**Product:** a battery-powered multirotor drone that sprays crops and folds up for the road.

**Who needs it and why**
- Spraying contractors, who buy through farm-machinery dealers. They work wet, steep or small fields where a tractor can't go.
- One operator moves between fields by pickup several times a day.

**Ratings**
- 50 litres (50 kg) of spray liquid.
- 0.12 hours (about 7 minutes) of hovering with a full tank on one battery.
- At least 8 L/min of spray, so that one battery empties one tank.
- Full thrust at least 1.5 times the take-off weight, for gusts and climbing.

**Size and mass**
- Folded: at most 1,600 long, 1,100 wide and 800 mm high, to stand between a pickup's wheel arches.
- At most 50 kg with battery and empty tank, so that two people can lift it.

**Use**
- One person folds and unfolds it without tools. It must be able to tell before take-off that something isn't locked.
- The battery changes without tools and can't go in reversed.
- Outdoors in sun, rain and chemical mist; washed with a hose every evening.

**Must fit**
- Chargers that contractors own: 18 lithium cells, 68.4 V.
- Dealers' stock outlet fittings, G1/2.

**Volume and cost**
- 300 a year.
- Works cost of at most €8,000 without the battery. Keep tooling modest.

**Maker**
- A medium-sized equipment builder with machining, sheet metal, welding and electronics assembly. Its regular suppliers do plastics, rubber, composites, castings, forgings, extrusions, printing, springs and coatings.

The designer's answer:

**What 100 kg in the air asks for**

The brief allows 50 kg empty and 50 kg of liquid, so I size for 100 kg, or 981 N. Six rotors would carry 164 N each, but need two more motors, controllers, propellers and folding joints. At €8,000 I take four, at 245 N each. The price is that the aircraft can't stay level if one rotor fails. So the flight controller must hold it inside a mapped area, clear of people by as far as it can travel while falling; that distance has to be worked out.

A 43-inch propeller sweeps 0.937 m². Ideal hovering power is 245^1.5 / √(2 × 1.225 × 0.937) = 2.5 kW. With about 68% overall efficiency that is 3.7 kW a rotor and 14.8 kW in all. For 0.12 h this takes 1,776 Wh, so I take a 68.4 V, 30 Ah pack (2,052 Wh).

The structural cases are 420 N at one rotor, a full tank at full thrust, and the whole 100 kg set down on one skid.

**Folding arms longer than the frame**

The arms measure 635 mm (front) and 735 mm (rear) from fold pin to motor, and the pins are only 547 mm apart lengthwise. Folded along the sides in one plane, they would collide. Folded downwards, a 735 mm arm would hit the ground from a pin 618 mm up. So the arms swing level, on two heights: the frame slopes 14 degrees and puts the rear pins 128 mm above the front ones.

The rear arms fold first, then the front ones under them, with their blades trailing aft. The front hubs' highest screws pass 127.9 − 103.5 − 20 = 4.4 mm below the level of the rear tubes' undersides. Open, neighbouring front and rear rotor axes are 1,100 mm apart, which leaves 8 mm in plan between 1,092 mm discs.

**A frame of sawn box**

A moulded carbon frame would be lighter but needs large tools. Two rails and two beams of 30 × 60 × 2 mm 6061 box are sawn, drilled in jigs and anodised; the front beam also gets two slots for the leads. Four milled 6061 roots join them on spigots 36 mm long, bonded and screwed; epoxy fills the 0.15 mm play so that the joint can't work loose. Weep holes drain the boxes. A folded channel ties the rails in the middle.

**Hinge, latch and arm**

Full thrust bends a rear fold by 420 × 0.735 = 309 N m. The root's ears are 51 mm apart between centres, so each takes 6.0 kN; on a 12 mm pin and an 8.9 mm ear that is 57 MPa of bearing pressure. I estimate 161 MPa at the root's worst corner, against a yield of about 275, to be confirmed by a load test; fatigue is still to be worked out.

A hand lever swings a hardened roller behind a hook and past its dead point, so load holds it shut. A sprung pin bolts the lever. A Hall switch sees the lever's magnet only when the arm is open and the lever shut. Shims under the hook set the preload and take up wear.

The arm is a bought 40 × 35 mm carbon tube. At the socket's mouth it sees 420 × 630 / 2,600 mm³ = 102 MPa. An aluminium tube of that size would weigh about 0.2 kg more per rear arm.

**Motors and propellers**

At an estimated 2,800 rpm, 3.7 kW is 12.6 N m before motor losses are taken off; the rear pair carries about 6% more, so 13.4 N m. A 126 × 32 mm stator at 22 kPa of gap shear gives 2π × 0.063² × 0.032 × 22,000 = 17.6 N m, rated 17.5 and 30 peak. It drives the rotor directly, without gears. At 70 rpm/V, 3,750 rpm needs 53.6 V.

Stator and magnet ring are bought. We turn the carrier, bell and hollow shaft around two 15 × 32 × 9 mm bearings. The motor mount is a sawn extrusion that clamps the tube.

The bought blades fold on 8 mm shoulder screws. Each pulls 0.178 kg × 0.22 m × 393² = 6.0 kN at 3,750 rpm, so hub bar and cap are 7075.

**Tank and spray**

A lift-out tank would weigh over 50 kg full, so nobody would swap it. I fix the tank under the rails and fill it through a 110 mm neck. Its outside holds about 55 litres; walls, beads and corners leave about 51. Rotational moulding in HDPE needs only a modest mould. A folded tray and two bent tubes carry it. At full thrust, with 38 kg empty and 50 kg of liquid, the liquid weighs 50 × 1,680 / 88 = 955 N. The rear tube is nearer its middle and takes about 57%, or 272 N at each end; tank, pumps and tray add about 25 N there.

Two 5 L/min pumps feed two spinning discs under the rear motors. Flinging 5 L/min off a 60 mm disc at 12,000 rpm takes 0.083 × 1,257 × 0.03² = 0.094 N m, of 0.12 rated.

**Power, wiring and covers**

Hovering draws 14,800 / 68.4 = 216 A. Copper busbars of 26 × 5 mm send half of it each way, at 108 / 80 = 1.4 A/mm² between the screw holes, into four 10 mm² pairs, which run inside beams, rails and arms. Nylon liners guide them across each fold. They have no fuse, and a lead chafed there could start a fire: each pair needs one at its busbar, whose rating and room in the power case have to be worked out. Hoses follow the rear arms outside.

The battery slides down two extruded guides onto its socket, and a sprung pin holds it. The guides stand 6 mm off the battery's middle, so it can't go in reversed: it would need 12 mm more in front, and the power case's lid leaves 4.5.

The power case, canopy and tail cover are injection moulded with drafted walls. These three moulds are the main tooling cost. Lids, plates and trays are laser-cut, folded where needed; small liners and knuckles are printed in nylon.

**Landing gear**

Two bent 25 × 1.5 mm tube loops and a welded cross tube bolt into milled sockets. On one skid, two legs share 981 N, on average 981 / 2 = 491 N each.

**Assembly and service**

Roots, beams and rails are bonded and bolted first. Then come the power case, tail electronics, tank cradle and landing gear. Arms are built on the bench with their motors, then pinned on; propellers, canopy and battery follow. The strainer unscrews from outside with the tank full.

**Check against the brief**

- 50 litres: about 51 as drawn, but shrinkage in moulding can take the spare 2%. The first tanks must be measured, and the mould enlarged if they fall short.
- 0.12 h: to be tested; the sum uses 87% of the pack.
- 8 L/min: 10 by the pumps' rating; to be tested through strainer and hoses.
- Thrust of 1.5: 1,680 / 981 = 1.71, or about 1.6 with the rear pair at its limit; to be tested. It lasts only five seconds: 1.5 already draws 216 × 1.5^1.5 = 397 A, and the flight controller allows 350 A lasting. The buyer must say whether climbing needs longer.
- Folded size: met, about 1,390 × 975 × 726 mm of 1,600 × 1,100 × 800.
- 50 kg: met at the specified 38 kg. A piece-by-piece estimate is nearer 44 kg, so the first aircraft must be weighed.
- Folding without tools: met, by hand levers and pull pins.
- Lock sensing: met for arms and levers, missed for the sprung pins that bolt the levers and the battery, which have no switch. Each pin needs one, at the price of another lead across each fold.
- Battery change without tools, not reversible: met.
- Rain, mist and washing: to be tested.
- Sun: not shown. The clear HDPE tank needs a UV-stabilised grade.
- 68.4 V and G1/2: met by an 18-cell pack and a G1/2 boss. Whether the contractors' charger plugs fit the battery is unknown; it may need an adapter lead.
- €8,000 and modest tooling: not costed; quotes for 300 a year are needed before release. Four rotors, sawn frame and rotomoulded tank serve them.

Trade-offs I accept:
- The arm leads have no plug at the fold.
- Balance shifts as the tank empties.

Open points, not yet in the model that follows:
- Lead fuses and pin switches: both hold up its release.
- The distance from people: it holds up release too, but changes no part.
- The roots' fatigue life: it also holds up release, and may call for thicker roots.
- A warm, full tank may bulge across its 8 mm gap and lean on the battery: its front wall needs deeper beads or a stay.
- The drain cock hangs 55 mm above the ground, where a stone could break it and spill the tank: it needs a guard.

design.py (build123d, millimetres) builds the pieces and their assembly, and ends with product, the parts list, where each made piece names the folder of its shop programs. Its other words: bodies: what moves as one, the first standing still; joins: how the copies of a body hold; joints: a tree, each at 0 in the pose drawn; stops: copies that meet at the end of a range; cables: drawn only; order: each copy with the way it comes from, and how far; show: about six seconds of the product at work; carries: the load of its use; yearly: how many are made in a year; spec: the ratings, loads, sizes and flows of such a product; drives: what moves each axis; tools: tool points with their payload; balances: it walks, flies, swims or balances; tolerances: datums, sizes and fits that matter, by piece. Part 1 of 4:

FILE: design.py
"""Folding spray quadcopter, 50 litres. x to the right, y toward the tail, z up."""
import functools
import math
from collections import namedtuple

from build123d import *


# ---------------------------------------------------------------- sizes

# Frame: two sloping rails and two upright beams of one box section, joined by the four arm roots
BOX_W, BOX_H, BOX_WALL = 30, 60, 2
SLOPE = 14
RAIL_X = 190
PIN_X, FRONT_PIN_Y, REAR_PIN_Y, FRONT_Z = 240, -332, 215, 490
SHOULDER_Y, BEAM_OFF = 17, -19  # the rail's axis at the root's mid height, and the beam's middle, from the fold pin
RAIL_COLLAR = 4  # from the shoulder along the rail to its seat, which leaves the post wide behind the ears
RAIL_RUN = REAR_PIN_Y - FRONT_PIN_Y - 2 * SHOULDER_Y
RAIL_L = RAIL_RUN / math.cos(math.radians(SLOPE)) - 2 * RAIL_COLLAR
REAR_Z = FRONT_Z + RAIL_RUN * math.tan(math.radians(SLOPE))
FRONT_BEAM_Y, REAR_BEAM_Y = FRONT_PIN_Y + BEAM_OFF, REAR_PIN_Y - BEAM_OFF
MID_BEAM_AT, MID_BEAM_W, MID_BEAM_H, MID_SCREW_OFF = 281, 64, 22, 16  # along the rail
SHEET = 2
RIVET_NUT_HOLE, RIVET_NUT_HEAD = 7, 1
WEEP_D, WEEP_OFF = 4, 8  # rain and wash water leave the boxes through their floors, beyond the spigots' epoxy

# Arm root, about its fold pin; u runs along the open arm, w toward the side to which it folds
POST_X0, POST_X1, POST_Y0, POST_Y1 = -68, -24, -36, 13
BEAM_L = 2 * (PIN_X + POST_X0)
SPIGOT_PLAY, BEAM_SPIGOT, RAIL_SPIGOT, LEAD_IN = 0.15, 36, 36, 0.8  # epoxy fills the play, so that the screws can't slip
BEAM_SCREWS, RAIL_BOLTS = (10, 28), ((10, -18), (25, 18))  # from the seats
EAR_R, EAR_GAP, HORN, COVE_R = 14, 21.1, 26, 4.5
WELL, WELL_AT, WELL_FLOOR = (30, 32), (-47, -12), -11  # the leads turn here
ROOT_POCKET_D, ROOT_POCKET_H, SPIGOT_WINDOW_D = 32, 14, 14  # they lighten the post, over the leg's socket, and the rail spigot
LEAD_BORE, ARM_BORE, LINER_L, LINER_LIP = 20, 18, 7, 2.5
SWITCH_X, SWITCH_Z, SWITCH_SIZE, SWITCH_SCREWS, SWITCH_PLUG = -43, 17.5, (30, 12, 20), (-8, 8), (7, 14)
CAP_SIZE, CAP_SCREWS, ROOT_CAP_T = (44, 44), ((-64, -32), (-28, 4)), 1.5
FRONT_FOLD, REAR_FOLD, FOLD_PIN = 105, 110, 12
FOLD_PAD = (16, 38, 10)  # 70 Shore A, which the lug squeezes by 2
FRONT_SWEEP, REAR_SWEEP = 23, 20  # the rotors' middle lies near the loaded centre of mass

# Arm socket and latch, about the fold pin
TUBE_D, TUBE_BORE, TUBE_W = 40, 35, -26
HEAD_U, HEAD_W0, HEAD_W1, HEAD_H = 30, -82, -2, 25
LUG_R, LUG_H, RELIEF_R, BUSH_D, BUSH_L = 16, 20, 19.5, 14, 17
SLEEVE_R, SLEEVE_FLAT, SLEEVE_END, TUBE_START = 24, 23, 105, 35
CLAMP_W, CLAMP_H, SLIT, SLIT_START, SLIT_SAW = 10, 13, 2, 76, 63
CLAMP_SCREWS, CLAMP_SCREW_W, CROSS_BOLT_U = (78, 96), 3.5, 58
LEVER_AT, ROLLER_AT, ROLLER_D, LEVER_PIN = (16, -72), (-6, -54), 10, 6
LEVER_H, LEVER_HUB, LEVER_NOSE, LEVER_END, LEVER_SWING = 10, 10, 6.5, 140, 40
FORK_H, FORK_X, SLOT_PLAY = 5.5, 18, 0.2
CATCH_R, CATCH_ANGLE, CATCH_THREAD, CATCH_PIN, CATCH_STROKE = 14.5, 80, 10, 5, 5  # a sprung pin bolts the lever, shut or open
MAGNET_AT, MAGNET_D = (-10, -59.5), 4  # under the lock switch only when the arm is open and the lever shut
FRONT_ARM, REAR_ARM = 635, 735  # fold pin to motor

# Latch hook, about the shut roller; x points at the lever's pin
HOOK_H, HOOK_SEAT, HOOK_BACK, HOOK_END, HOOK_SCREWS = 5, -3, 12, -29, (-13, -23.5)
CAM_R, THROAT_R, HOOK_TIP_R, OVER_CENTRE = 12, 6, 2, 2.5
SHIM_T = 0.5  # picked in steps of 0.05 until the lever takes 30 N at its end, which is 1.5 kN on the roller; a thinner one takes up wear

# Motor mount, about the tube's axis under the motor
MOUNT_U0, MOUNT_U1, MOUNT_R, MOUNT_GRIP = -165, 45, 22.5, 70
DECK_W, DECK_T, DECK_Z, DECK_SCREW_W = 68, 4, 24, 28.5
MOUNT_EAR_W, MOUNT_EAR_Z, MOUNT_SCREW_Z, MOUNT_SLIT = 6, -38, -31, 3
MOUNT_SCREWS, STALK_U, KEY_U, LEAD_HOLE_U = (-152, -112), 38, -157, -83
CARRIER_SCREW_U = 20
ESC_U, ESC_SIZE, ESC_SCREW_U = -110, (78, 74, 42), 28

# Outrunner, heights over the tube's axis
CARRIER_D, CARRIER_Z, CARRIER_FOOT_W, SEAT_D, SEAT_Z, TOWER_D, TOWER_Z = 80, 30, 13, 60, 33, 40, 62
BEARING_BORE, BEARING_D, BEARING_W, BEARING_ZS = 15, 32, 9, (28, 53)  # 6002-2RS with clearance C3, of which the two press fits take up most
BEARING_SEAT, FLOATING_SEAT, JOURNAL = BEARING_D - 0.02, BEARING_D + 0.01, BEARING_BORE + 0.006  # N7, H6, k5
PRELOAD_H = 1  # a wave spring lifts the upper bearing's outer ring; the lower bearing takes the thrust
STATOR_D, STATOR_Z0, STATOR_Z1, SLOTS, STATOR_WEB, STATOR_PCD = 126, 31, 63, 36, 4, 50
TOOTH_L, YOKE_T, COIL_HEAD = 15, 2.5, (12, 7.4, 3)
AIR_GAP, MAGNET_T, MAGNET_GAP, POLES, RING_D, RING_Z1 = 0.5, 2.5, 2, 42, 136, 70
BELL_Z0, WEB_Z, BELL_Z1, SKIRT_T, BOSS_D, BOSS_Z0, BOSS_Z1, NOSE_D = 63.5, 68, 72, 2, 44, 63, 74, 19
VENTS, VENT_R0, VENT_R1, SPOKE = 6, 28, 60, 10
SPIGOT_D, SPIGOT_H, CLIP_GROOVE, SHAFT_Z0, SHAFT_BORE = 20, 3, (14.3, 1.1), 24.5, 9

ROTOR_R, PIVOT_R, PIVOT_D = 546, 42, 8
BAR_W, BAR_T, BLOCK_L, BLOCK_H, BLOCK_R, CAP_T, HUB_SCREW = 36, 8, 46, 13, 3, 3, 11
LUG_D, LUG_DROP, PIVOT_SEAT = 14, 6, 4  # the pivots' bosses hang into the bell's vents
TANG_R, TANG_T, TANG_L, EYE_D, EYE_H, EYE_BORE = 18, 11.4, 14, 13, 11.9, 8.05
NYLON_T, WAVE_T = 0.5, 0.5
BLADE_LAND, CAMBER = 0.9, 0.03  # the camber's moment balances the lift's, so that the blade keeps its pitch
BLADE_ROWS = [  # from the pivot: distance, leading edge, trailing edge, pitch angle, thickness
    (TANG_L, TANG_R, -TANG_R, 0, TANG_T), (26, 18.5, -19, 1.5, 11.2), (48, 21, -25, 8, 10.2), (76, 26, -36, 14.5, 8.8), (120, 31, -46, 16, 7.6), (190, 31, -45, 15, 6.8),
    (270, 28, -42, 12.5, 5.8), (350, 24, -36, 10.5, 4.8), (420, 19, -30, 9, 3.6), (475, 10, -25, 8, 2.6), (ROTOR_R - PIVOT_R, -3, -20, 7.5, 1.8)]
NECK_LANDS = {TANG_L: TANG_T, 26: 8, 48: 3.5, 76: 1.3}  # the edges thin out from the root

# Landing gear: corners of the right loop's centre line
LEG_D, LEG_WALL, LEG_R, LEG_BORE = 25, 1.5, 65, 25.3
LEG_SEAT, LEG_SCREW, LEG_OFF = (-46, -10), 15, (14, 44)
LEG_FLANGE, CUP_D, CUP_H, CUP_FLOOR, LEG_BOLT_Z = 8, 32, 50, 6, -36
SLEEVE_D, SLEEVE_BORE, SLEEVE_L = 33, 25.1, 70
LEG_X = PIN_X + LEG_SEAT[0] + LEG_OFF[0]
FRONT_LEG_Y, REAR_LEG_Y = FRONT_PIN_Y + LEG_SEAT[1] + LEG_OFF[1], REAR_PIN_Y - LEG_SEAT[1] + LEG_OFF[1]
FRONT_LEG_Z, REAR_LEG_Z = FRONT_Z - BOX_H / 2 - CUP_FLOOR, REAR_Z - BOX_H / 2 - CUP_FLOOR
SKID_Z, ARCH_Z = SLEEVE_D / 2, 124
LOOP = [(LEG_X, FRONT_LEG_Y, FRONT_LEG_Z), (LEG_X, FRONT_LEG_Y, 390), (244, -400, SKID_Z), (252, -170, SKID_Z), (244, -70, ARCH_Z), (250, 135, ARCH_Z),
        (264, 255, SKID_Z), (270, 490, SKID_Z), (LEG_X, REAR_LEG_Y, 515), (LEG_X, REAR_LEG_Y, REAR_LEG_Z)]
SLEEVE_AT = ((2, 0.58), (6, 0.32))  # which straight of the loop, and how far along it
CROSS_D, CROSS_Z, GUSSET, GUSSET_T = 20, 295, 42, 3
WELD_VENT = 3  # hot air leaves a closed tube while it is welded

# Battery, its guides and the power case
PACK_W, PACK_D, PACK_Y, PACK_Z0, PACK_Z1, PACK_TILT, TONGUE_Z = 280, 130, -221, 312, 600, 8, 574
GUIDE_Z0, GUIDE_Z1, GUIDE_FOOT, GUIDE_W, GUIDE_X, GUIDE_SCREW_Y = 425, 545, 60, 22, 130, 22
GUIDE_Y, FUNNEL_H, FUNNEL_ANGLE, PACK_GAP = PACK_Y - 6, 30, 15, 4  # the guides stand off the pack's middle, and so refuse it reversed
BOLT_Z, BOLT_THREAD, BOLT_PIN, BOLT_STROKE = 445, 12, 8, 8  # the pack's catch, under the right rail
HANDLE_T, HANDLE_ARCH, FINGER_ROOM, SEAM_DROP = 12, 7, 34, 11
PLATE_W, PLATE_Z0, PLATE_T, PLATE_WINDOW_Z, PLATE_UPPER_WINDOW = 250, 336, 2.5, 425, (100, 44)
PLATE_Y = FRONT_BEAM_Y + BOX_W / 2 + RIVET_NUT_HEAD
CASE_W, CASE_Z0, CASE_Z1, CASE_D, CASE_WALL = 240, 389, 522, 38, 3
CASE_Y = PLATE_Y + PLATE_T
CASE_SCREWS = [(x, z) for x in (-100, 100) for z in (-19, 19)]
CASE_POSTS = [(x, z) for x in (-115, 115) for z in (CASE_Z0 + 5, 457, CASE_Z1 - 5)] + [(0, CASE_Z0 + 5), (-62, CASE_Z1 - 5), (62, CASE_Z1 - 5)]
LEAD_SLOT, LEAD_SLOT_X, LINER_WALL, GROMMET_HOLE, GLAND_HOLE = (56, 24), 88, 1.2, 25, 8
BUS_SIZE, BUS_ZS, BUS_LIFTS, BUS_LUG, BUS_FOOT_X = (76, 26, 5), (496, 467), (9, 17), (30, 6.5), 16  # plus and minus
TAB_X, TAB_W, TAB_T, LUG_T, SOCKET_Y, SOCKET_SCREW_X = 14, 16, 4, 1.5, -312, 46
PLINTH, BARRIER_T, BARRIER_H, PLUG_FLOAT = (52, 22, 11), 5, 32, 1.5
POWER_BOARD, POWER_BOARD_Z, POWER_HOLES = (130, 52), 427, (60, 21)
POWER_PLUGS = {"supply": (0, 17), "trunk": (-65, 7), "sensor": (65, 7), "right pump": (-65, -9.5), "left pump": (65, -9.5)}  # mouths; the supply's faces the lid
BOARD_T, BOARD_LIFT, LID_T, VENT_D = 1.6, 5, 2, 3
GASKET_T, GASKET_GAP, COLLAR_D = 3, 2, 5.4  # closed-cell EPDM foam, squeezed by a third against collars
SENSOR_SIZE, SENSOR_Z, SENSOR_SCREWS = (150, 62, 48), 362, (55, 14)
RADIO_SIZE, RADIO_EAR, RADIO_SCREWS = (72, 44, 20), 3, ((-44, 0), (44, 0))
RADIO_Y = FRONT_BEAM_Y - BOX_W / 2 - RIVET_NUT_HEAD

# Tail: tray, avionics, antennas and radar
TRAY_W, TRAY_Y0, TRAY_Y1, TRAY_FLANGE, TRAY_CORNER = 340, 219, 450, 24, 405
TRAY_Z = REAR_Z + BOX_H / 2 + SHEET
TRAY_WINDOWS, TRAY_WINDOW_R = [(0, 254, 100, 54), (105, 264, 54, 74), (114, 387, 68, 34), (0, 415, 70, 50)], 8  # middle and size, mirrored; they lighten the tray
AVIONICS, AVIONICS_Y, AVIONICS_WALL, AVIONICS_FLOOR = (140, 112, 26), 340, 3, 4
AVIONICS_POSTS = [(x, y) for x in (-64, 64) for y in (-50, 50)]
DAMPER_D, DAMPER_H, DAMPER_STUD = 12, 10, 10  # the case floats at 20 Hz, under the rotors' 45 to 120
STRUT_AT, STRUT_W, STRUT_T, STRUT_SCREW_Z = AVIONICS_POSTS[-1], 14, 2.5, -20
FLIGHT_BOARD, FLIGHT_BOARD_Y, FLIGHT_HOLES = (104, 68), 16, (47, 29)
FLIGHT_PLUG_XS, FLIGHT_PLUG_Y = (-33, -11, 11, 33), -27
PORT_XS, PORT_Y = (-42, -14, 14, 42), -37
ANTENNA_AT, RADAR_Y, RADAR_SCREW_X = (118, 335), 412, 45

# Covers: flat facets, each through three corners of the right half
COVER_WALL, COVER_R, DRAFT = 2.5, 5, 1


def across(a, b):
    """The facet that runs straight across through two points (y, z)."""
    return (0, *a), (100, *a), (0, *b)


NOSE_FACETS = [
    across((-404, 531), (-228, 592)),  # top
    across((-404, 531), (-420, 517)),  # brow
    across((-420, 517), (-420, 505)),  # tip
    across((-420, 505), (-402, 413)),  # face
    across((-402, 413), (-380, 394)),  # chin
    ((70, -420, 515), (200, -380, 535), (62, -402, 413)),  # cheek
    ((66, -404, 531), (186, -368, 543), (72, -418, 517)),  # brow over the cheek
    ((180, -368, 543), (174, -228, 592), (212, -300, 541)),  # shoulder
    ((204, -378, 525), (218, -228, 550), (204, -378, 545)),  # side
    ((204, -378, 470), (146, -372, 400), (214, -278, 470)),  # jowl
    across((-380, 394), (-180, 380)),  # underside
    across((-180, 380), (-180, 620)),  # open back
]
NOSE_RIM = [(-450, 523), (-320, 526), (-222, 550)]
NOSE_BACK, APRON_W, APRON_Y = -222, 168, -342
NOSE_SCREWS = [(x, z) for x in (-118, 118) for z in (-17, 17)]
TAIL_RIM, TAIL_ARCH = 654, 666
SCOOP_AT, SCOOP_D, SCOOP_FLARE = (192, 288, 668), 50, 20
TAIL_FACETS = [
    across((207, TAIL_RIM), (282, 726)),  # front
    across((282, 726), (415, 704)),  # roof
    across((415, 704), (466, TAIL_RIM)),  # tail
    ((183, 207, TAIL_RIM), (119, 282, 726), (204, 290, TAIL_RIM)),  # front flank
    ((204, 290, TAIL_RIM), (119, 282, 726), (208, 415, TAIL_RIM)),  # rear flank
    ((208, 415, TAIL_RIM), (140, 415, 704), (110, 466, TAIL_RIM)),  # tail corner
    across((200, 630), (400, 630)),  # open underside
]
TAIL_BOSSES = [(x, y) for s in (-1, 1) for x, y in ((s * 158, 258), (s * 105, 438))]

# Spray kit: a clear tank in the open bay, two pumps, and a stalk under each rear motor
TANK_W, TANK_Y0, TANK_Y1, TANK_Z0, TANK_KNEE, TANK_FLAT, TANK_R, TANK_WALL = 410, -148, 192, 120, 200, 180, 25, 3
PAD_T, PAD_GAP, TANK_BEAD_Y = 6, 4, -62
RIB_R, RIB_SUNK, RIB_RUN = 14, 5, (50, 74, 120)  # up the floor's slope
NECK_D, NECK_Y, NECK_Z, NECK_PITCH, NECK_TURNS, LID_H = 110, 85, 612, 6, 2, 20
OUTLET_Y, OUTLET_D = 20, 21  # G1/2
SUMP_D, SUMP_FLAT, SUMP_H, OUTLET_BOSS_H = 120, 48, 12, 14
BLEED_D, BLEED_JET, BLEED_HOLE, BLEED_Z, VOLUTE_X = 6, 1, 10, 538, -8  # each pump's air rises back into the tank's top
HANGER_YS, HANGER_D, HANGER_WALL, HANGER_FLAT, HANGER_SCREW = (-100, 125), 16, 1.5, 54, 17
WING_X, WING_YS, SHELF_Y = 130, (-125, 185), 300
PUMP_X, PUMP_Y, PUMP_H, PUMP_SCREW = 44, 228, 32, (15, 20)
METER_Y, METER_SCREW_X = 282, 25
STALK_DROP, STALK_D, STALK_WALL, STALK_START, STALK_END, STALK_SWING = 23, 16, 1, 14, 222, 90
HOSE_D, HOSE_AT, TIE_US = 8, (18, -17), (170, 335, 500)  # the hose lies along the rear arm
METER_PORT_X, METER_PORT_Z, VALVE_L = 14, 44, 42
ATOMISER_D, ATOMISER_L, DISC_D, DISC_H = 42, 56, 60, 10

UP = (Align.CENTER, Align.CENTER, Align.MIN)
DOWN = (Align.CENTER, Align.CENTER, Align.MAX)
X, Y, Z = Vector(1, 0, 0), Vector(0, 1, 0), Vector(0, 0, 1)
PITCH = {3: 0.5, 4: 0.7, 5: 0.8, 6: 1, 8: 1.25, 10: 1.5, 12: 1.75, 16: 1.5}

# ---------------------------------------------------------------- features

Bore = namedtuple("Bore", "at along d depth kind", defaults=["drill"])  # kind: drill (through), blind, ream, spot, tap (blind) or thread (through)


def turned(point, angle, about=(0, 0)):
    """A point (x, y) turned about another."""
    c, s = math.cos(math.radians(angle)), math.sin(math.radians(angle))
    x, y = point[0] - about[0], point[1] - about[1]
    return about[0] + x * c - y * s, about[1] + x * s + y * c


def rod(at, along, d, length, mode=Mode.ADD):
    add(Solid.make_cylinder(d / 2, length, Plane(at, z_dir=along)), mode=mode)


def taper(at, along, d0, d1, length, mode=Mode.ADD):
    add(Solid.make_cone(d0 / 2, d1 / 2, length, Plane(at, z_dir=along)), mode=mode)


def block(xs, ys, zs, mode=Mode.ADD):
    add(Solid.make_box(*(abs(b - a) for a, b in (xs, ys, zs)), Plane((min(xs), min(ys), min(zs)))), mode=mode)


def drill(holes):
    for at, along, d, depth, kind in holes:
        if kind == "spot":
            taper(at, along, d, 0, depth, Mode.SUBTRACT)
            continue
        rod(at, along, d, depth, Mode.SUBTRACT)
        if kind == "blind":
            taper(at + along * depth, along, d, 0, d / 2 / math.tan(math.radians(70)), Mode.SUBTRACT)
        if kind == "ream":
            taper(at, along, d + 0.6, d, 0.3, Mode.SUBTRACT)
        if kind == "tap":
            rod(at, along, d - PITCH[d], depth + 2 * PITCH[d], Mode.SUBTRACT)


def outline(points):
    """A face through corners (x, y) or (x, y, radius)."""
    face = Face(Wire.make_polygon([p[:2] for p in points]))
    face = face if face.normal_at().Z > 0 else -face
    for x, y, r in (p for p in points if len(p) > 2):
        face = face.fillet_2d(r, [face.vertices().sort_by_distance((x, y, 0))[0]])
    return face


def coved(sketch, r):
    """The sketch with the radius that a cutter leaves in each inside corner."""
    face = sketch.faces()[0]
    for corner in [Vector(v) for v in face.outer_wire().vertices()]:
        around = [corner + Vector(*turned((0.2, 0), 15 * k + 1)) for k in range(24)]
        if sum(face.is_inside(p) for p in around) > 13:
            face = face.fillet_2d(r, [face.vertices().sort_by_distance(corner)[0]])
    return face


def spun(profile):
    """Revolves corners (r, z) about z."""
    revolve(Plane.XZ * outline(profile), Axis.Z)


def bent(line, t, r):
    """The section of a sheet whose underside follows the corners of line, with inside radius r."""
    points = [Vector(p) for p in line]
    ways = [(b - a).normalized() for a, b in zip(points, points[1:])]
    under, over = [], []
    for k, p in enumerate(points):
        a, b = ways[max(k - 1, 0)], ways[min(k, len(ways) - 1)]
        q = p + Z.cross(a + b) * (t / (1 + a.dot(b)))
        left, corner = a.cross(b).Z > 0, 0 < k < len(ways)
        under.append((p.X, p.Y, r + t * left) if corner else (p.X, p.Y))
        over.append((q.X, q.Y, r + t * (not left)) if corner else (q.X, q.Y))
    return outline(under + over[::-1])


def faceted(facets, wall=0):
    """The solid within mirrored facets; with wall, the room inside it."""
    corners = [Vector(0, y, z) for facet in facets for x, y, z in facet]
    middle = sum(corners, Vector()) / len(corners)
    with BuildPart() as solid:
        with Locations(middle):
            Box(900, 900, 900)
        for a, b, c in ([Vector(p) for p in facet] for facet in facets):
            out = (b - a).cross(c - a).normalized()
            out = out if out.dot(a - middle) > 0 else -out
            for side in (1, -1) if abs(out.X) > 1e-6 else (1,):
                normal = Vector(side * out.X, out.Y, out.Z)
                split(bisect_by=Plane(Vector(side * a.X, a.Y, a.Z) - normal * wall, z_dir=normal), keep=Keep.BOTTOM)
        fillet(solid.edges(), COVER_R - wall)
    return solid.part


def rail_z(y):
    """Height of the rails' centre line."""
    return FRONT_Z + (y - FRONT_PIN_Y - SHOULDER_Y) * math.tan(math.radians(SLOPE))


def on_rail(y):
    """Distance along a rail from its front end."""
    return (y - FRONT_PIN_Y - SHOULDER_Y) / math.cos(math.radians(SLOPE)) - RAIL_COLLAR


# ---------------------------------------------------------------- frame


def rail_holes(side):
    """The rail lies along y from its front end; side is the x of its outer face."""
    out, wall = X * side, BOX_WALL + 2
    bolts = [(v, h) for v, h in RAIL_BOLTS] + [(RAIL_L - v, -h) for v, h in RAIL_BOLTS]
    return [
        *(Bore(out * (BOX_W / 2) + Vector(0, v, h), -out, 6.6, BOX_W) for v, h in bolts),
        *(Bore(out * (BOX_W / 2) + Y * on_rail(y) + Vector(0, *turned((0, s * HANGER_SCREW), -SLOPE)), -out, RIVET_NUT_HOLE, wall) for y in HANGER_YS for s in (-1, 1)),
        *(Bore(out * (-BOX_W / 2) + Y * on_rail(GUIDE_Y + s * GUIDE_SCREW_Y), out, RIVET_NUT_HOLE, wall) for s in (-1, 1)),
        *(Bore(Vector(0, MID_BEAM_AT + s * MID_SCREW_OFF, BOX_H / 2), -Z, RIVET_NUT_HOLE, wall) for s in (-1, 1)),
        Bore(Vector(0, RAIL_SPIGOT + WEEP_OFF, -BOX_H / 2), Z, WEEP_D, wall),
    ]


def make_rail(side):
    with BuildPart() as rail:
        with BuildSketch(Plane.XZ):
            Rectangle(BOX_W, BOX_H)
            Rectangle(BOX_W - 2 * BOX_WALL, BOX_H - 2 * BOX_WALL, mode=Mode.SUBTRACT)
        extrude(amount=-RAIL_L)
        drill(rail_holes(side))
    return rail.part


BEAM_SCREW_XS = [s * (BEAM_L / 2 - x) for s in (-1, 1) for x in BEAM_SCREWS]


def beam_holes(front):
    wall = BOX_WALL + 2
    holes = [Bore(Vector(x, 0, s * BOX_H / 2), Z * -s, 5.5, wall) for x in BEAM_SCREW_XS for s in (-1, 1)]
    holes += [Bore(Vector(s * (BEAM_L / 2 - BEAM_SPIGOT - WEEP_OFF), 0, -BOX_H / 2), Z, WEEP_D, wall) for s in (-1, 1)]
    if not front:
        return holes + [Bore(Vector(s * x, BOX_W / 2, z), -Y, d, wall) for x, z, d in ((LEAD_SLOT_X, 0, GROMMET_HOLE), (STRUT_AT[0], STRUT_SCREW_Z, RIVET_NUT_HOLE)) for s in (-1, 1)]
    return holes + [Bore(Vector(x, s * BOX_W / 2, z), Y * -s, RIVET_NUT_HOLE, wall) for s, screws in ((-1, NOSE_SCREWS), (1, CASE_SCREWS), (-1, RADIO_SCREWS)) for x, z in screws]


def make_beam(front):
    with BuildPart() as beam:
        with BuildSketch(Plane.YZ):
            Rectangle(BOX_W, BOX_H)
            Rectangle(BOX_W - 2 * BOX_WALL, BOX_H - 2 * BOX_WALL, mode=Mode.SUBTRACT)
        extrude(amount=BEAM_L / 2, both=True)
        drill(beam_holes(front))
        if front:
            with BuildSketch(Plane.XZ):  # the leads leave for the power case
                with Locations((-LEAD_SLOT_X, 0), (LEAD_SLOT_X, 0)):
                    SlotOverall(*LEAD_SLOT)
            extrude(amount=-BOX_W, mode=Mode.SUBTRACT)
    return beam.part


MID_BEAM_LINE = [(-MID_BEAM_W / 2 + SHEET, -MID_BEAM_H), (-MID_BEAM_W / 2 + SHEET, 0), (MID_BEAM_W / 2 - SHEET, 0), (MID_BEAM_W / 2 - SHEET, -MID_BEAM_H)]


def make_middle_beam():
    """A channel along y whose web runs on over both rails."""
    inner, outer, tab = RAIL_X - BOX_W / 2 - 2, RAIL_X + BOX_W / 2, MID_BEAM_W / 2 - 3 * SHEET
    with BuildPart() as beam:
        extrude(Plane.XZ * bent(MID_BEAM_LINE, SHEET, SHEET), inner, both=True)
        with BuildSketch():
            RectangleRounded(2 * tab, 2 * outer, 5)
            with GridLocations(2 * MID_SCREW_OFF, 2 * RAIL_X, 2, 2):
                Circle(5.5 / 2, mode=Mode.SUBTRACT)
        extrude(amount=SHEET)
    return beam.part


def spigot_plane(hand=1):
    """The rail's seat on a root: z runs along the rail."""
    return Plane((RAIL_X - PIN_X, SHOULDER_Y, 0), x_dir=X, z_dir=(0, *turned((1, 0), hand * SLOPE))).offset(RAIL_COLLAR)


LOCK_ANGLE = math.degrees(math.atan2(LEVER_AT[1] - ROLLER_AT[1], LEVER_AT[0] - ROLLER_AT[0]))
HOOK_AT = Pos(*ROLLER_AT) * Rot(0, 0, LOCK_ANGLE)


def on_hook(x, y, sweep=0):
    """A point of the hook, about the fold pin."""
    return turned(tuple((HOOK_AT * Pos(x, y)).position), -sweep)


def root_holes(top, hand=1):
    """top: the z side that is uppermost in the aircraft; hand -1 for the mirrored root."""
    sweep = FRONT_SWEEP if top > 0 else REAR_SWEEP
    top, seat, h = top * hand, spigot_plane(hand), BOX_H / 2
    return [
        Bore(Z * (top * h), Z * -top, FOLD_PIN, BOX_H, "ream"),
        Bore(Vector(POST_X0 - BEAM_SPIGOT, BEAM_OFF, 0), X, LEAD_BORE, BEAM_SPIGOT + POST_X1 - POST_X0),
        Bore(seat.from_local_coords((0, 0, RAIL_SPIGOT)), -seat.z_dir, LEAD_BORE, RAIL_SPIGOT + RAIL_COLLAR + 20, "blind"),
        *(Bore(seat.from_local_coords((BOX_WALL + SPIGOT_PLAY - BOX_W / 2, s * hand * up, v)), X, d, BOX_W - 2 * BOX_WALL) for s, d in ((-1, 6.6), (1, SPIGOT_WINDOW_D)) for v, up in RAIL_BOLTS),
        *(Bore(Vector(POST_X0 - x, BEAM_OFF, s * (h - BOX_WALL - SPIGOT_PLAY)), Z * -s, 5, 12, "tap") for x in BEAM_SCREWS for s in (-1, 1)),
        *(Bore(Vector(LEG_SEAT[0] + x, LEG_SEAT[1] + y, -top * h), Z * top, 5, 12, "tap") for x in (-LEG_SCREW, LEG_SCREW) for y in (-LEG_SCREW, LEG_SCREW)),
        *(Bore(Vector(x, y, top * h), Z * -top, 3, 6, "tap") for x, y in CAP_SCREWS),
        *(Bore(Vector(SWITCH_X + x, POST_Y0, top * SWITCH_Z), Y, 3, 12, "thread") for x in SWITCH_SCREWS),
        Bore(Vector(SWITCH_X, POST_Y0, top * SWITCH_Z), Y, SWITCH_PLUG[0] + 1, 10),
        *(Bore(Vector(on_hook(HOOK_SEAT - SHIM_T, y, sweep)), Vector(turned((-1, 0), LOCK_ANGLE - sweep)), 5, 11, "tap") for y in HOOK_SCREWS),
    ]


def make_root(sweep, fold, top, hand=1):
    """Corner of the frame and fixed half of a fold: two spigots, two ears with their stops, and a horn for the latch's hook."""
    at = lambda u, w: turned((u, w), -sweep)
    stop = lambda s, back=0: turned((s, HEAD_W1 + back), fold - sweep)
    seat, h = spigot_plane(), BOX_H / 2
    bar = (BOX_W - 2 * (BOX_WALL + SPIGOT_PLAY), BOX_H - 2 * (BOX_WALL + SPIGOT_PLAY))
    plan = outline([(POST_X0, POST_Y0), (POST_X0, POST_Y1), (-16, POST_Y1), (*stop(HORN, 9), 3), (*stop(HORN), 1), stop(0), at(0, 0), at(0, -36), (POST_X1, POST_Y0)])
    post = coved(plan + Circle(EAR_R), COVE_R)
    heel, far, near = (on_hook(HOOK_SEAT - SHIM_T - back, y, sweep) for back, y in ((12, HOOK_END), (0, HOOK_END), (0, -THROAT_R)))
    neck = near[0] + (POST_Y0 - near[1]) / math.tan(math.radians(LOCK_ANGLE - sweep))
    horn = outline([(POST_X0 + 2, POST_Y0 + 3), (POST_X0 + 2, POST_Y0), (heel[0], POST_Y0, COVE_R), (*heel, 3), far, near, (neck, POST_Y0, COVE_R), (POST_X1, POST_Y0), (POST_X1, POST_Y0 + 3)])
    with BuildPart() as root:
        extrude(post, h, both=True)
        block((POST_X1, 30), (-60, 40), (-EAR_GAP, EAR_GAP), Mode.SUBTRACT)
        extrude(horn, HOOK_H, both=True)
        middle, lean = SHOULDER_Y + RAIL_COLLAR / math.cos(math.radians(SLOPE)), h * math.tan(math.radians(SLOPE))
        wedge = outline([(POST_Y1, -h), (middle + lean, -h), (middle - lean, h), (POST_Y1, h)])
        extrude(Plane.YZ.offset(POST_X0) * wedge, RAIL_X + BOX_W / 2 - PIN_X - POST_X0)
        with BuildSketch(Plane.XY.offset(-h)):  # the cutter's radius behind the rail's seat
            with Locations((RAIL_X + BOX_W / 2 - PIN_X, POST_Y1)):
                Rectangle(COVE_R, COVE_R, align=Align.MIN)
                with Locations((COVE_R, COVE_R)):
                    Circle(COVE_R, mode=Mode.SUBTRACT)
        add(split(extrude(amount=BOX_H, mode=Mode.PRIVATE), seat, Keep.BOTTOM, mode=Mode.PRIVATE))
        with BuildSketch(seat):
            Rectangle(*bar)
        extrude(amount=RAIL_SPIGOT)
        block((POST_X0 - BEAM_SPIGOT, POST_X0), (BEAM_OFF - bar[0] / 2, BEAM_OFF + bar[0] / 2), (-bar[1] / 2, bar[1] / 2))
        for end in (seat.offset(RAIL_SPIGOT).origin, (POST_X0 - BEAM_SPIGOT, BEAM_OFF, 0)):
            chamfer(root.faces().sort_by_distance(end)[0].edges(), LEAD_IN)
        with BuildSketch(Plane.XY.offset(top * WELL_FLOOR)):
            with Locations(WELL_AT):
                RectangleRounded(*WELL, 7.5)
        extrude(amount=top * BOX_H, mode=Mode.SUBTRACT)
        rod((*LEG_SEAT, -top * h), Z * top, ROOT_POCKET_D, ROOT_POCKET_H, Mode.SUBTRACT)
        drill(root_holes(top))
        if hand < 0:
            mirror(about=Plane.XY, mode=Mode.REPLACE)
    return root.part


def make_front_right_root():
    return make_root(FRONT_SWEEP, FRONT_FOLD, 1)


def make_front_left_root():
    return make_root(FRONT_SWEEP, FRONT_FOLD, 1, -1)


def make_rear_right_root():
    return make_root(REAR_SWEEP, REAR_FOLD, -1)


def make_rear_left_root():
    return make_root(REAR_SWEEP, REAR_FOLD, -1, -1)


def make_root_cap():
    """Covers the well; drawn as on the front right root, and turned over where the root is mirrored."""
    with BuildPart() as cap:
        with BuildSketch():
            with Locations((POST_X0, POST_Y0)):
                RectangleRounded(*CAP_SIZE, 3, align=Align.MIN)
            with Locations(*CAP_SCREWS):
                Circle(3.4 / 2, mode=Mode.SUBTRACT)
        extrude(amount=ROOT_CAP_T / 2, both=True)
    return cap.part


def make_lock_switch():
    """Potted Hall switch, which senses at its outer corner. Its plug reaches into the root's well, under the cap."""
    with BuildPart() as switch:
        Box(*SWITCH_SIZE, align=UP)
        fillet(switch.edges().filter_by(Axis.Z), 2)
        rod((0, 0, 0), -Z, *SWITCH_PLUG)
        with Locations(*((x, 0) for x in SWITCH_SCREWS)):
            Hole(3.4 / 2)
    return switch.part


def make_fold_liner(bore):
    """A bell mouth for the leads where they cross the fold; the gap in its flange clears the lug."""
    r, inside = bore / 2 - 0.15, bore / 2 - LINER_WALL - 0.15
    with BuildPart() as liner:
        spun([(inside, -LINER_L, 0.8), (r, -LINER_L), (r, 0), (r + LINER_LIP, 0), (r + LINER_LIP, LINER_LIP, 1), (inside, LINER_LIP, LINER_LIP)])
        with BuildSketch():
            with Locations((r / 2, 0)):
                Rectangle(bore, 2 * bore, align=(Align.MIN, Align.CENTER))
            Circle(r, mode=Mode.SUBTRACT)
        extrude(amount=LINER_LIP, mode=Mode.SUBTRACT)
    return liner.part


# ---------------------------------------------------------------- fold and latch

CATCH_AT = turned((LEVER_AT[0] + CATCH_R, LEVER_AT[1]), CATCH_ANGLE, LEVER_AT)
CATCH = (CATCH_THREAD, HEAD_H - LEVER_H - 1, CATCH_PIN, CATCH_STROKE)
SLOT_FLOOR = turned(ROLLER_AT, -LEVER_SWING, LEVER_AT)[1] + LEVER_NOSE
SLIT_SAW_W = TUBE_W + TUBE_D / 2 - 1.5 + SLIT_SAW / 2
SOCKET_HOLES = [
    Bore(Z * LUG_H, -Z, BUSH_D, 2 * LUG_H, "ream"),
    Bore(Z * -LUG_H, Z, BUSH_D + 0.6, BUSH_D / 2 + 0.3, "spot"),
    Bore(Vector(*LEVER_AT, HEAD_H), -Z, LEVER_PIN, 2 * HEAD_H, "ream"),
    Bore(Vector(*CATCH_AT, HEAD_H), -Z, CATCH_THREAD, HEAD_H - LEVER_H, "thread"),
    Bore(Vector(CROSS_BOLT_U, TUBE_W, SLEEVE_FLAT), -Z, 4.5, 2 * SLEEVE_FLAT),
    Bore(Vector(TUBE_START, TUBE_W, 0), -X, ARM_BORE, TUBE_START + 6),
    *(Bore(Vector(u, CLAMP_SCREW_W, CLAMP_H), -Z, 5.5, CLAMP_H - SLIT / 2) for u in CLAMP_SCREWS),
    *(Bore(Vector(u, CLAMP_SCREW_W, -CLAMP_H), Z, 5, CLAMP_H - SLIT / 2, "thread") for u in CLAMP_SCREWS),
]


def make_arm_socket():
    """Moving half of a fold: a lug for the pin, a slot for the lever, a slit sleeve for the tube."""
    slot = LEVER_H + SLOT_PLAY
    head = outline([(0, HEAD_W0, 8), (HEAD_U, HEAD_W0, 4), (HEAD_U, HEAD_W1), (0, HEAD_W1)])
    with BuildSketch() as section:
        with Locations((TUBE_W, 0)):
            Circle(SLEEVE_R)
            Rectangle(3 * SLEEVE_R, 2 * SLEEVE_FLAT, mode=Mode.INTERSECT)
        add(outline([(TUBE_W, -CLAMP_H), (CLAMP_W, -CLAMP_H, 2), (CLAMP_W, CLAMP_H, 2), (TUBE_W, CLAMP_H)]))
    sleeve = Plane.YZ.offset(HEAD_U) * coved(section.sketch, 7.5)
    lug = coved(head + Circle(LUG_R), COVE_R)
    with BuildPart() as socket:
        extrude(head, HEAD_H, both=True)
        for s in (-1, 1):
            rod(Z * s * LUG_H, Z * s, 2 * RELIEF_R, HEAD_H, Mode.SUBTRACT)
        extrude(lug, LUG_H, both=True)
        extrude(sleeve, SLEEVE_END - HEAD_U)
        with BuildSketch():  # the cutter's radius behind the clamp
            with Locations((HEAD_U, HEAD_W1)):
                Rectangle(COVE_R, COVE_R, align=(Align.MAX, Align.MIN))
                with Locations((-COVE_R, COVE_R)):
                    Circle(COVE_R, mode=Mode.SUBTRACT)
        extrude(amount=CLAMP_H, both=True)
        rod((TUBE_START, TUBE_W, 0), X, TUBE_D, SLEEVE_END, Mode.SUBTRACT)  # 40 mm arm tube
        taper((SLEEVE_END, TUBE_W, 0), -X, TUBE_D + 1, TUBE_D, 0.5, Mode.SUBTRACT)
        block((-20, HEAD_U), (HEAD_W0, TUBE_W - SLEEVE_R - 1), (-slot, slot), Mode.SUBTRACT)
        extrude(Plane.XZ.offset(-SLOT_FLOOR) * outline([(-20, -slot), (HEAD_U - 3, -slot, COVE_R), (HEAD_U - 3, slot, COVE_R), (-20, slot)]), 30, mode=Mode.SUBTRACT)
        with BuildSketch():
            with Locations((SLIT_START + 20, SLIT_SAW_W)):
                SlotCenterToCenter(40, SLIT_SAW)
        extrude(amount=SLIT / 2, both=True, mode=Mode.SUBTRACT)
        drill(SOCKET_HOLES)
    return socket.part


LEVER_HOLES = [
    Bore(Vector(*LEVER_AT, LEVER_H), -Z, LEVER_PIN + 0.03, 2 * LEVER_H, "ream"),
    Bore(Vector(*ROLLER_AT, LEVER_H), -Z, 4.98, 2 * LEVER_H, "ream"),
    *(Bore(Vector(*turned(CATCH_AT, a, LEVER_AT), LEVER_H), -Z, CATCH_PIN + 0.3, 2 * LEVER_H) for a in (0, LEVER_SWING)),
    Bore(Vector(*MAGNET_AT, LEVER_H), -Z, MAGNET_D + 0.1, 2 * LEVER_H),
]


def make_latch_lever():
    """Drawn shut: its pad lies on the sleeve."""
    (u, w), pad = LEVER_AT, TUBE_W - SLEEVE_R
    with BuildSketch() as plan:
        add(outline([LEVER_AT, ROLLER_AT, MAGNET_AT]))
        offset(amount=LEVER_NOSE)
        with Locations(LEVER_AT):
            Circle(LEVER_HUB)
        add(outline([ROLLER_AT, (u + 7, pad - 2.5, 6), (u + 18, pad - 12, 8), (70, pad - 6), (84, pad, 6), (98, pad, 6), (112, pad - 5), (LEVER_END, pad - 7, 2), (LEVER_END, pad - 12, 2),
                     (95, pad - 11), (u, w - 7)]))
    with BuildPart() as lever:
        extrude(coved(plan.sketch, COVE_R), LEVER_H, both=True)
        with Locations(HOOK_AT):
            Box(2 * FORK_X, 3 * FORK_X, 2 * FORK_H, mode=Mode.SUBTRACT)
        drill(LEVER_HOLES)
    return lever.part


HOOK_HOLES = [Bore(Vector(HOOK_BACK, y, 0), -X, 5.3, HOOK_BACK - HOOK_SEAT) for y in HOOK_SCREWS]


def make_latch_hook():
    """The roller climbs its round nose and draws the arm home from two degrees short; past the dead point, the load holds the lever shut."""
    touch, cam, throat = (turned((ROLLER_D / 2 + r, 0), OVER_CENTRE) for r in (0, CAM_R, -THROAT_R))
    tip, floor = (HOOK_BACK, cam[1] + math.sqrt(CAM_R ** 2 - (cam[0] - HOOK_BACK) ** 2)), (throat[0], throat[1] - THROAT_R)
    with BuildPart() as hook:
        with BuildSketch() as plan:
            with BuildLine():
                Polyline(floor, (HOOK_SEAT, floor[1]), (HOOK_SEAT, HOOK_END), (HOOK_BACK, HOOK_END), tip)
                RadiusArc(tip, touch, -CAM_R)
                RadiusArc(touch, floor, THROAT_R)
            make_face()
            fillet(plan.vertices().sort_by(Axis.Y)[-1], HOOK_TIP_R)
        extrude(amount=HOOK_H, both=True)
        drill(HOOK_HOLES)
    return hook.part


def make_hook_shim():
    with BuildPart() as shim:
        block((-HOOK_H, HOOK_H), (HOOK_END, -THROAT_R), (0, SHIM_T))
        with Locations(*((0, y) for y in HOOK_SCREWS)):
            Hole(5.5 / 2)
    return shim.part


def make_fold_pad():
    """Rubs on the lug's rim with about 500 N, so that an unlatched arm stays where it is put."""
    with BuildPart() as pad:
        Box(*FOLD_PAD, align=UP)
    return pad.part


ROLLER_L, ROLLER_BORE, ROLLER_EDGE = 2 * FORK_H - 0.2, 5.03, 0.4


def make_latch_roller():
    with BuildPart() as roller:
        Cylinder(ROLLER_D / 2, ROLLER_L, align=UP)
        chamfer(roller.edges().filter_by(GeomType.CIRCLE), ROLLER_EDGE)
        Hole(ROLLER_BORE / 2)
        chamfer(roller.edges().filter_by(GeomType.CIRCLE).sort_by(SortBy.RADIUS)[:2], 0.3)
    return roller.part


def make_arm_tube(arm):
    """Roll-wrapped carbon tube along x from the fold pin, which its maker cuts and drills for the cross bolt and the key screw."""
    # An outer ply of glass keeps the carbon off the aluminium; ends and holes are sealed with epoxy, and their screws go in with wet sealant
    with BuildPart() as tube:
        length = arm + MOUNT_U0 + MOUNT_GRIP - TUBE_START
        rod(X * TUBE_START, X, TUBE_D, length)
        rod(X * TUBE_START, X, TUBE_BORE, length, Mode.SUBTRACT)
        drill([Bore(Vector(CROSS_BOLT_U, 0, TUBE_D), -Z, 4.2, 2 * TUBE_D), Bore(X * (arm + KEY_U), Z, 5.2, TUBE_D)])
    return tube.part


# ---------------------------------------------------------------- landing gear

LEG_SOCKET_SCREWS = [(x, y) for x in (-LEG_SCREW, LEG_SCREW) for y in (-LEG_SCREW, LEG_SCREW)]


def leg_socket_holes(side):
    return [*(Bore(Vector(x, y, -LEG_FLANGE), Z, 5.5, LEG_FLANGE) for x, y in LEG_SOCKET_SCREWS),
            Bore(Vector(side * LEG_OFF[0] - CUP_D / 2, LEG_OFF[1], LEG_BOLT_Z), X, 5.5, CUP_D)]


def make_leg_socket(side):
    """A flange under the root, and beside it the cup for the leg."""
    edge, (x, y), r = LEG_SCREW + 6, LEG_OFF, CUP_D / 2
    with BuildPart() as socket:
        extrude(outline([(-edge, -edge, 6), (edge, -edge, 6), (edge, 8, 12), (x + r, y - 10), (x + r, y + r, r - 0.5), (x - r, y + r, r - 0.5), (-edge, edge)]), -LEG_FLANGE)
        with BuildSketch():
            with Locations(LEG_OFF):
                Circle(r - 0.5)
                Rectangle(CUP_D - 2, CUP_D, mode=Mode.INTERSECT)  # flats for the bolt
        extrude(amount=-CUP_H)
        rod((x, y, -CUP_FLOOR), -Z, LEG_BORE, CUP_H, Mode.SUBTRACT)
        taper((x, y, -CUP_H), Z, LEG_BORE + 1, LEG_BORE, 0.5, Mode.SUBTRACT)
        drill(leg_socket_holes(1))
        if side < 0:
            mirror(about=Plane.YZ, mode=Mode.REPLACE)
    return socket.part


def loop_corners(side):
    return [Vector(side * x, y, z) for x, y, z in LOOP]


def loop_holes(side):
    ends = loop_corners(side)
    return [Bore(p + Vector(-LEG_D / 2, 0, CUP_FLOOR + LEG_BOLT_Z), X, 5.5, LEG_D) for p in (ends[0], ends[-1])]


def make_landing_loop(side):
    with BuildPart() as loop:
        with BuildLine() as line:
            FilletPolyline(loop_corners(side), radius=LEG_R)
        with BuildSketch(Plane(loop_corners(side)[0], z_dir=-Z)):
            Circle(LEG_D / 2)
            Circle(LEG_D / 2 - LEG_WALL, mode=Mode.SUBTRACT)
        sweep(path=line.wire())
        drill(loop_holes(side))
    return loop.part


LEG_WAY = (Vector(LOOP[2]) - Vector(LOOP[1])).normalized()
CROSS_END = Vector(LOOP[1]) + LEG_WAY * ((CROSS_Z - LOOP[1][2]) / LEG_WAY.Z)
CROSS_PLANE = Plane((0, CROSS_END.Y, CROSS_Z), x_dir=X, z_dir=LEG_WAY.cross(X))  # holds both front legs; y runs up them
LEG_SPLAY = math.degrees(math.asin(LEG_WAY.X))

CROSS_L = 2 * (CROSS_END.X - 7)
CROSS_COPES = [Bore(Vector(s * CROSS_END.X, 0, 0) - way * 16, way, LEG_D, 32) for s in (-1, 1) for way in [Vector(*turned((0, -1), s * LEG_SPLAY))]]
CROSS_VENT = Bore(Y * (-CROSS_D / 2), Y, WELD_VENT, LEG_WALL + 1)  # in the underside


def make_cross_tube():
    with BuildPart() as tube:
        rod(X * (-CROSS_L / 2), X, CROSS_D, CROSS_L)
        rod(X * (-CROSS_L / 2), X, CROSS_D - 2 * LEG_WALL, CROSS_L, Mode.SUBTRACT)
        drill([*CROSS_COPES, CROSS_VENT])
    return tube.part


def make_gusset():
    """Its corner lies where the cross tube's underside meets the leg."""
    along = lambda s: turned((0, -s), LEG_SPLAY)
    with BuildPart() as gusset:
        extrude(outline([(-6, 0), (-GUSSET, 0), (-GUSSET, -3), (-14, -14, 25), (along(GUSSET)[0] - 3, along(GUSSET)[1]), along(GUSSET), along(6)]), GUSSET_T)
    return gusset.part


def make_foot_sleeve():
    with BuildPart() as sleeve:
        Cylinder(SLEEVE_D / 2, SLEEVE_L)
        Hole(SLEEVE_BORE / 2)
    return sleeve.part


# ---------------------------------------------------------------- motor and propeller

CARRIER_SCREWS = [(u, w) for u in (-CARRIER_SCREW_U, CARRIER_SCREW_U) for w in (-DECK_SCREW_W, DECK_SCREW_W)]
ESC_SCREWS = [(u, w) for u in (-ESC_SCREW_U, ESC_SCREW_U) for w in (-DECK_SCREW_W, DECK_SCREW_W)]
STATOR_SCREWS = [turned((STATOR_PCD / 2, 0), 90 * k) for k in range(4)]
HUB_SCREWS = [(x, y) for x in (-HUB_SCREW, HUB_SCREW) for y in (-HUB_SCREW, HUB_SCREW)]
MOUNT_HOLES = [
    Bore(Z * DECK_Z, -Z, 10, 6),  # drains the motor
    Bore(Vector(LEAD_HOLE_U, 0, DECK_Z), -Z, 20, 10),
    Bore(Vector(KEY_U, 0, DECK_Z), -Z, 5, DECK_T + 1, "thread"),
    *(Bore(Vector(u, w, DECK_Z), -Z, 5.5, DECK_T) for u, w in CARRIER_SCREWS),
    *(Bore(Vector(ESC_U + u, w, DECK_Z), -Z, 4.5, DECK_T) for u, w in ESC_SCREWS),
    *(Bore(Vector(u, MOUNT_EAR_W, MOUNT_SCREW_Z), -Y, 5.5, 2 * MOUNT_EAR_W) for u in (*MOUNT_SCREWS, STALK_U)),
]


def mount_section():
    """A ring under a flat deck, with a keel that is slit into two ears."""
    with BuildSketch() as section:
        Circle(MOUNT_R)
        with Locations((0, DECK_Z)):
            RectangleRounded(DECK_W, DECK_T, 1, align=(Align.CENTER, Align.MAX))
        with Locations((0, MOUNT_EAR_Z)):
            RectangleRounded(2 * MOUNT_EAR_W, 20, 1, align=(Align.CENTER, Align.MIN))
    with BuildSketch() as ring:
        add(coved(section.sketch, 1.5))
        Circle(TUBE_D / 2, mode=Mode.SUBTRACT)  # 40 mm arm tube
    return ring.face()


def make_motor_mount():
    with BuildPart() as mount:
        extrude(Plane.YZ.offset(MOUNT_U0) * mount_section(), MOUNT_U1 - MOUNT_U0)
        block((MOUNT_U0, MOUNT_U1), (-MOUNT_SLIT / 2, MOUNT_SLIT / 2), (MOUNT_EAR_Z, 0), Mode.SUBTRACT)
        drill(MOUNT_HOLES)
    return mount.part


CARRIER_HOLES = [*(Bore(Vector(u, w, CARRIER_Z), -Z, 5, CARRIER_Z - DECK_Z, "thread") for u, w in CARRIER_SCREWS),
                 *(Bore(Vector(x, y, SEAT_Z), -Z, 4, SEAT_Z - DECK_Z, "thread") for x, y in STATOR_SCREWS)]
CARRIER_OUTSIDE = [(TOWER_D / 2 - 0.52, TOWER_Z), (TOWER_D / 2 - 0.02, TOWER_Z - 0.5), (TOWER_D / 2 - 0.02, SEAT_Z), (SEAT_D / 2, SEAT_Z), (SEAT_D / 2, CARRIER_Z), (CARRIER_D / 2, CARRIER_Z),
                   (CARRIER_D / 2, DECK_Z + 0.3), (CARRIER_D / 2 - 0.3, DECK_Z)]
CARRIER_WAIST = BEARING_D / 2 - 2.5


def make_stator_carrier():
    r, free, low, high = BEARING_SEAT / 2, FLOATING_SEAT / 2, BEARING_ZS[0], BEARING_ZS[1] - PRELOAD_H
    with BuildSketch() as feet:  # the flange is milled down to a foot for each screw
        Circle(SEAT_D / 2)
        for screw in CARRIER_SCREWS[:2]:
            SlotCenterPoint((0, 0), Vector(screw).normalized() * (CARRIER_D / 2), CARRIER_FOOT_W)
    with BuildPart() as carrier:
        spun([*CARRIER_OUTSIDE, (r + 0.5, DECK_Z), (r, DECK_Z + 0.5), (r, low + BEARING_W), (CARRIER_WAIST, low + BEARING_W), (CARRIER_WAIST, high), (free, high), (free, TOWER_Z - 0.5), (free + 0.5, TOWER_Z)])
        extrude(coved(feet.sketch, COVE_R), TOWER_Z, mode=Mode.INTERSECT)
        drill(CARRIER_HOLES)
    return carrier.part


def vents(inner, outer):
    """The openings between a wheel's spokes."""
    with BuildSketch() as openings:
        Circle(outer)
        Circle(inner, mode=Mode.SUBTRACT)
        with PolarLocations(outer / 2, VENTS, 180 / VENTS):
            Rectangle(outer + 4, SPOKE, mode=Mode.SUBTRACT)
        fillet(openings.vertices(), COVE_R)
    return openings.sketch


def make_stator():
    """Laminations of 36 teeth on a spoked hub, with the windings' heads above and below."""
    root = STATOR_D / 2 - TOOTH_L
    windows = vents(SEAT_D / 2, root - YOKE_T - 2)
    with BuildPart() as stator:
        with BuildSketch(Plane.XY.offset(STATOR_Z0)):
            Circle(STATOR_D / 2)
            with PolarLocations(STATOR_D / 2, SLOTS):
                Rectangle(4, 2, mode=Mode.SUBTRACT)
            Circle(root - YOKE_T, mode=Mode.SUBTRACT)
        extrude(amount=STATOR_Z1 - STATOR_Z0)
        for z, way in ((STATOR_Z1, 1), (STATOR_Z0, -1)):
            with BuildSketch(Plane.XY.offset(z)):
                with PolarLocations(root + 7, SLOTS, 180 / SLOTS):
                    Rectangle(*COIL_HEAD[:2])
            extrude(amount=COIL_HEAD[2] * way)
        with BuildSketch(Plane.XY.offset(SEAT_Z)):
            Circle(root)
            Circle(TOWER_D / 2, mode=Mode.SUBTRACT)
            add(windows, mode=Mode.SUBTRACT)
            with Locations(*STATOR_SCREWS):
                Circle(4.5 / 2, mode=Mode.SUBTRACT)
        extrude(amount=STATOR_WEB)
    return stator.part


RING_BORE = STATOR_D + 2 * (AIR_GAP + MAGNET_T)


def make_magnet_ring():
    inside = STATOR_D / 2 + AIR_GAP
    with BuildPart() as ring:
        with BuildSketch(Plane.XY.offset(STATOR_Z0)):
            Circle(inside + MAGNET_T + 0.5)
            Circle(inside, mode=Mode.SUBTRACT)
            with PolarLocations(inside, POLES):
                Rectangle(2 * MAGNET_T - 0.4, MAGNET_GAP, mode=Mode.SUBTRACT)
        extrude(amount=STATOR_Z1 - STATOR_Z0)
        spun([(RING_BORE / 2, STATOR_Z0), (RING_D / 2, STATOR_Z0), (RING_D / 2, RING_Z1), (RING_BORE / 2, RING_Z1)])
    return ring.part


BELL_SKIRT, BELL_RECESS = RING_BORE / 2 - 0.03, RING_BORE / 2 - SKIRT_T  # the skirt leaves room for the glue
BELL_TOP = [(BOSS_D / 2, BOSS_Z1), (BOSS_D / 2, BELL_Z1), (RING_D / 2 - 1, BELL_Z1), (RING_D / 2, BELL_Z1 - 1)]
BELL_SEAT = [(RING_D / 2, RING_Z1), (BELL_SKIRT, RING_Z1), (BELL_SKIRT, BELL_Z0 + 0.5), (BELL_SKIRT - 0.5, BELL_Z0)]
BELL_HOLES = [Bore(Vector(x, y, BOSS_Z1), -Z, 5, BOSS_Z1 - BOSS_Z0, "thread") for x, y in HUB_SCREWS]


def make_bell():
    """The rotor's vented cup, which fans the windings. Its skirt centres the magnet ring from within."""
    r, windows = BEARING_BORE / 2, vents(VENT_R0, VENT_R1)
    with BuildPart() as bell:
        spun([*BELL_TOP, *BELL_SEAT, (BELL_RECESS, BELL_Z0), (BELL_RECESS, WEB_Z), (BOSS_D / 2, WEB_Z), (BOSS_D / 2, BOSS_Z0), (NOSE_D / 2, BOSS_Z0), (NOSE_D / 2, TOWER_Z), (r, TOWER_Z), (r, BOSS_Z1 - 0.5), (r + 0.5, BOSS_Z1)])
        extrude(Pos(0, 0, WEB_Z) * windows, BELL_Z1 - WEB_Z, mode=Mode.SUBTRACT)
        drill(BELL_HOLES)
    return bell.part


SHAFT_OUTSIDE = [(BEARING_BORE / 2 - 0.6, SHAFT_Z0), (JOURNAL / 2, SHAFT_Z0 + 0.6), (JOURNAL / 2, TOWER_Z + 0.5), (BEARING_BORE / 2 + 0.02, TOWER_Z + 1), (BEARING_BORE / 2 + 0.02, BOSS_Z1),
                 (SPIGOT_D / 2 - 0.02, BOSS_Z1), (SPIGOT_D / 2 - 0.02, BOSS_Z1 + SPIGOT_H - 0.4), (SPIGOT_D / 2 - 0.42, BOSS_Z1 + SPIGOT_H)]


def make_rotor_shaft():
    """Hollow, and pressed into the bell; its head centres the hub bar."""
    with BuildPart() as shaft:
        spun([(SHAFT_BORE / 2, SHAFT_Z0), *SHAFT_OUTSIDE, (SHAFT_BORE / 2, BOSS_Z1 + SPIGOT_H)])
        spun_groove = outline([(CLIP_GROOVE[0] / 2, BEARING_ZS[0]), (10, BEARING_ZS[0]), (10, BEARING_ZS[0] - CLIP_GROOVE[1]), (CLIP_GROOVE[0] / 2, BEARING_ZS[0] - CLIP_GROOVE[1])])
        revolve(Plane.XZ * spun_groove, Axis.Z, mode=Mode.SUBTRACT)  # DIN 471 circlip
    return shaft.part


BAR_HOLES = [Bore(Z * (BAR_T + BLOCK_H), -Z, SPIGOT_D, BAR_T + BLOCK_H, "ream"),
             *(Bore(Vector(x, y, BAR_T + BLOCK_H), -Z, 5.5, BAR_T + BLOCK_H) for x, y in HUB_SCREWS),
             *(Bore(Vector(x, 0, BAR_T), -Z, 6, BAR_T + LUG_DROP, "thread") for x in (-PIVOT_R, PIVOT_R))]


def hub_plan():
    return outline([(s * x, s * y, r) for s in (1, -1) for x, y, r in ((-BLOCK_L / 2 - 3, BAR_W / 2, 8), (BLOCK_L / 2 + 3, BAR_W / 2, 8), (PIVOT_R + 11, 10, 9), (PIVOT_R + 11, -10, 9))])


def make_hub_bar():
    with BuildPart() as bar:
        extrude(hub_plan(), BAR_T)
        with BuildSketch(Plane.XY.offset(BAR_T)):  # its corners stop the folded blades
            RectangleRounded(BLOCK_L, BAR_W, BLOCK_R)
        extrude(amount=BLOCK_H)
        for x in (-PIVOT_R, PIVOT_R):
            rod(X * x, -Z, LUG_D, LUG_DROP)
            rod((x, 0, BAR_T), -Z, PIVOT_D, PIVOT_SEAT, Mode.SUBTRACT)  # the screw's shoulder takes the blade's pull
        drill(BAR_HOLES)
    return bar.part


CAP_HOLES = [Bore(Vector(x, 0, CAP_T), -Z, PIVOT_D, CAP_T, "ream") for x in (-PIVOT_R, PIVOT_R)]


def make_hub_cap():
    """It fits both pivots, and so ties their upper ends together."""
    with BuildPart() as cap:
        extrude(hub_plan(), CAP_T)
        with Locations(*HUB_SCREWS):
            Hole(5.5 / 2)
        drill(CAP_HOLES)
    return cap.part


def chord(row, hand):
    """Leading and trailing edge of a blade's section; hand 1 turns anticlockwise."""
    x, lead, trail, pitch, _ = row
    return [Vector(x, hand * y, y * math.tan(math.radians(pitch))) for y in (lead, trail)]


def aerofoil(row, hand):
    """Thickest at a quarter of the chord; its edges are drafted from the parting line."""
    (lead, trail), thickness, land = chord(row, hand), row[4], NECK_LANDS.get(row[0], BLADE_LAND)
    shares, swell = (0, 0.04, 0.12, 0.25, 0.5, 0.75, 1), (0, 0.52, 0.87, 1, 0.72, 0.3, 0)
    draft = Y * (hand * land / 2 * math.tan(math.radians(DRAFT)))
    bow = 4 * CAMBER * (lead - trail).length * (thickness - land) / (thickness - BLADE_LAND)
    upper, lower = ([lead - draft + (trail - lead + draft * 2) * s + Z * (bow * s * (1 - s) + way * (land + (thickness - land) * f) / 2) for s, f in zip(shares, swell)] for way in (1, -1))
    return Wire([Edge.make_spline(upper, parameters=list(shares)), Edge.make_line(upper[-1], trail), Edge.make_line(trail, lower[-1]),
                 Edge.make_spline(lower[::-1], parameters=[1 - s for s in shares[::-1]]), Edge.make_line(lower[0], lead), Edge.make_line(lead, upper[0])])


def make_blade(hand):
    """A solid root, moulded round its bush, flows into the aerofoil."""
    with BuildPart() as blade:
        with BuildSketch():
            Circle(TANG_R)
            Rectangle(2 * TANG_R, 2 * TANG_R, align=(Align.MIN, Align.CENTER))
        extrude(amount=TANG_T / 2, taper=DRAFT)
        mirror(about=Plane.XY)
        split(bisect_by=Plane.YZ.offset(TANG_L), keep=Keep.BOTTOM)
        for rows in (BLADE_ROWS[:len(NECK_LANDS) + 1], BLADE_ROWS[len(NECK_LANDS):]):
            add(Solid.make_loft([aerofoil(row, hand) for row in rows]))
        Cylinder(EYE_D / 2, EYE_H)
        Hole(EYE_BORE / 2)
    return blade.part
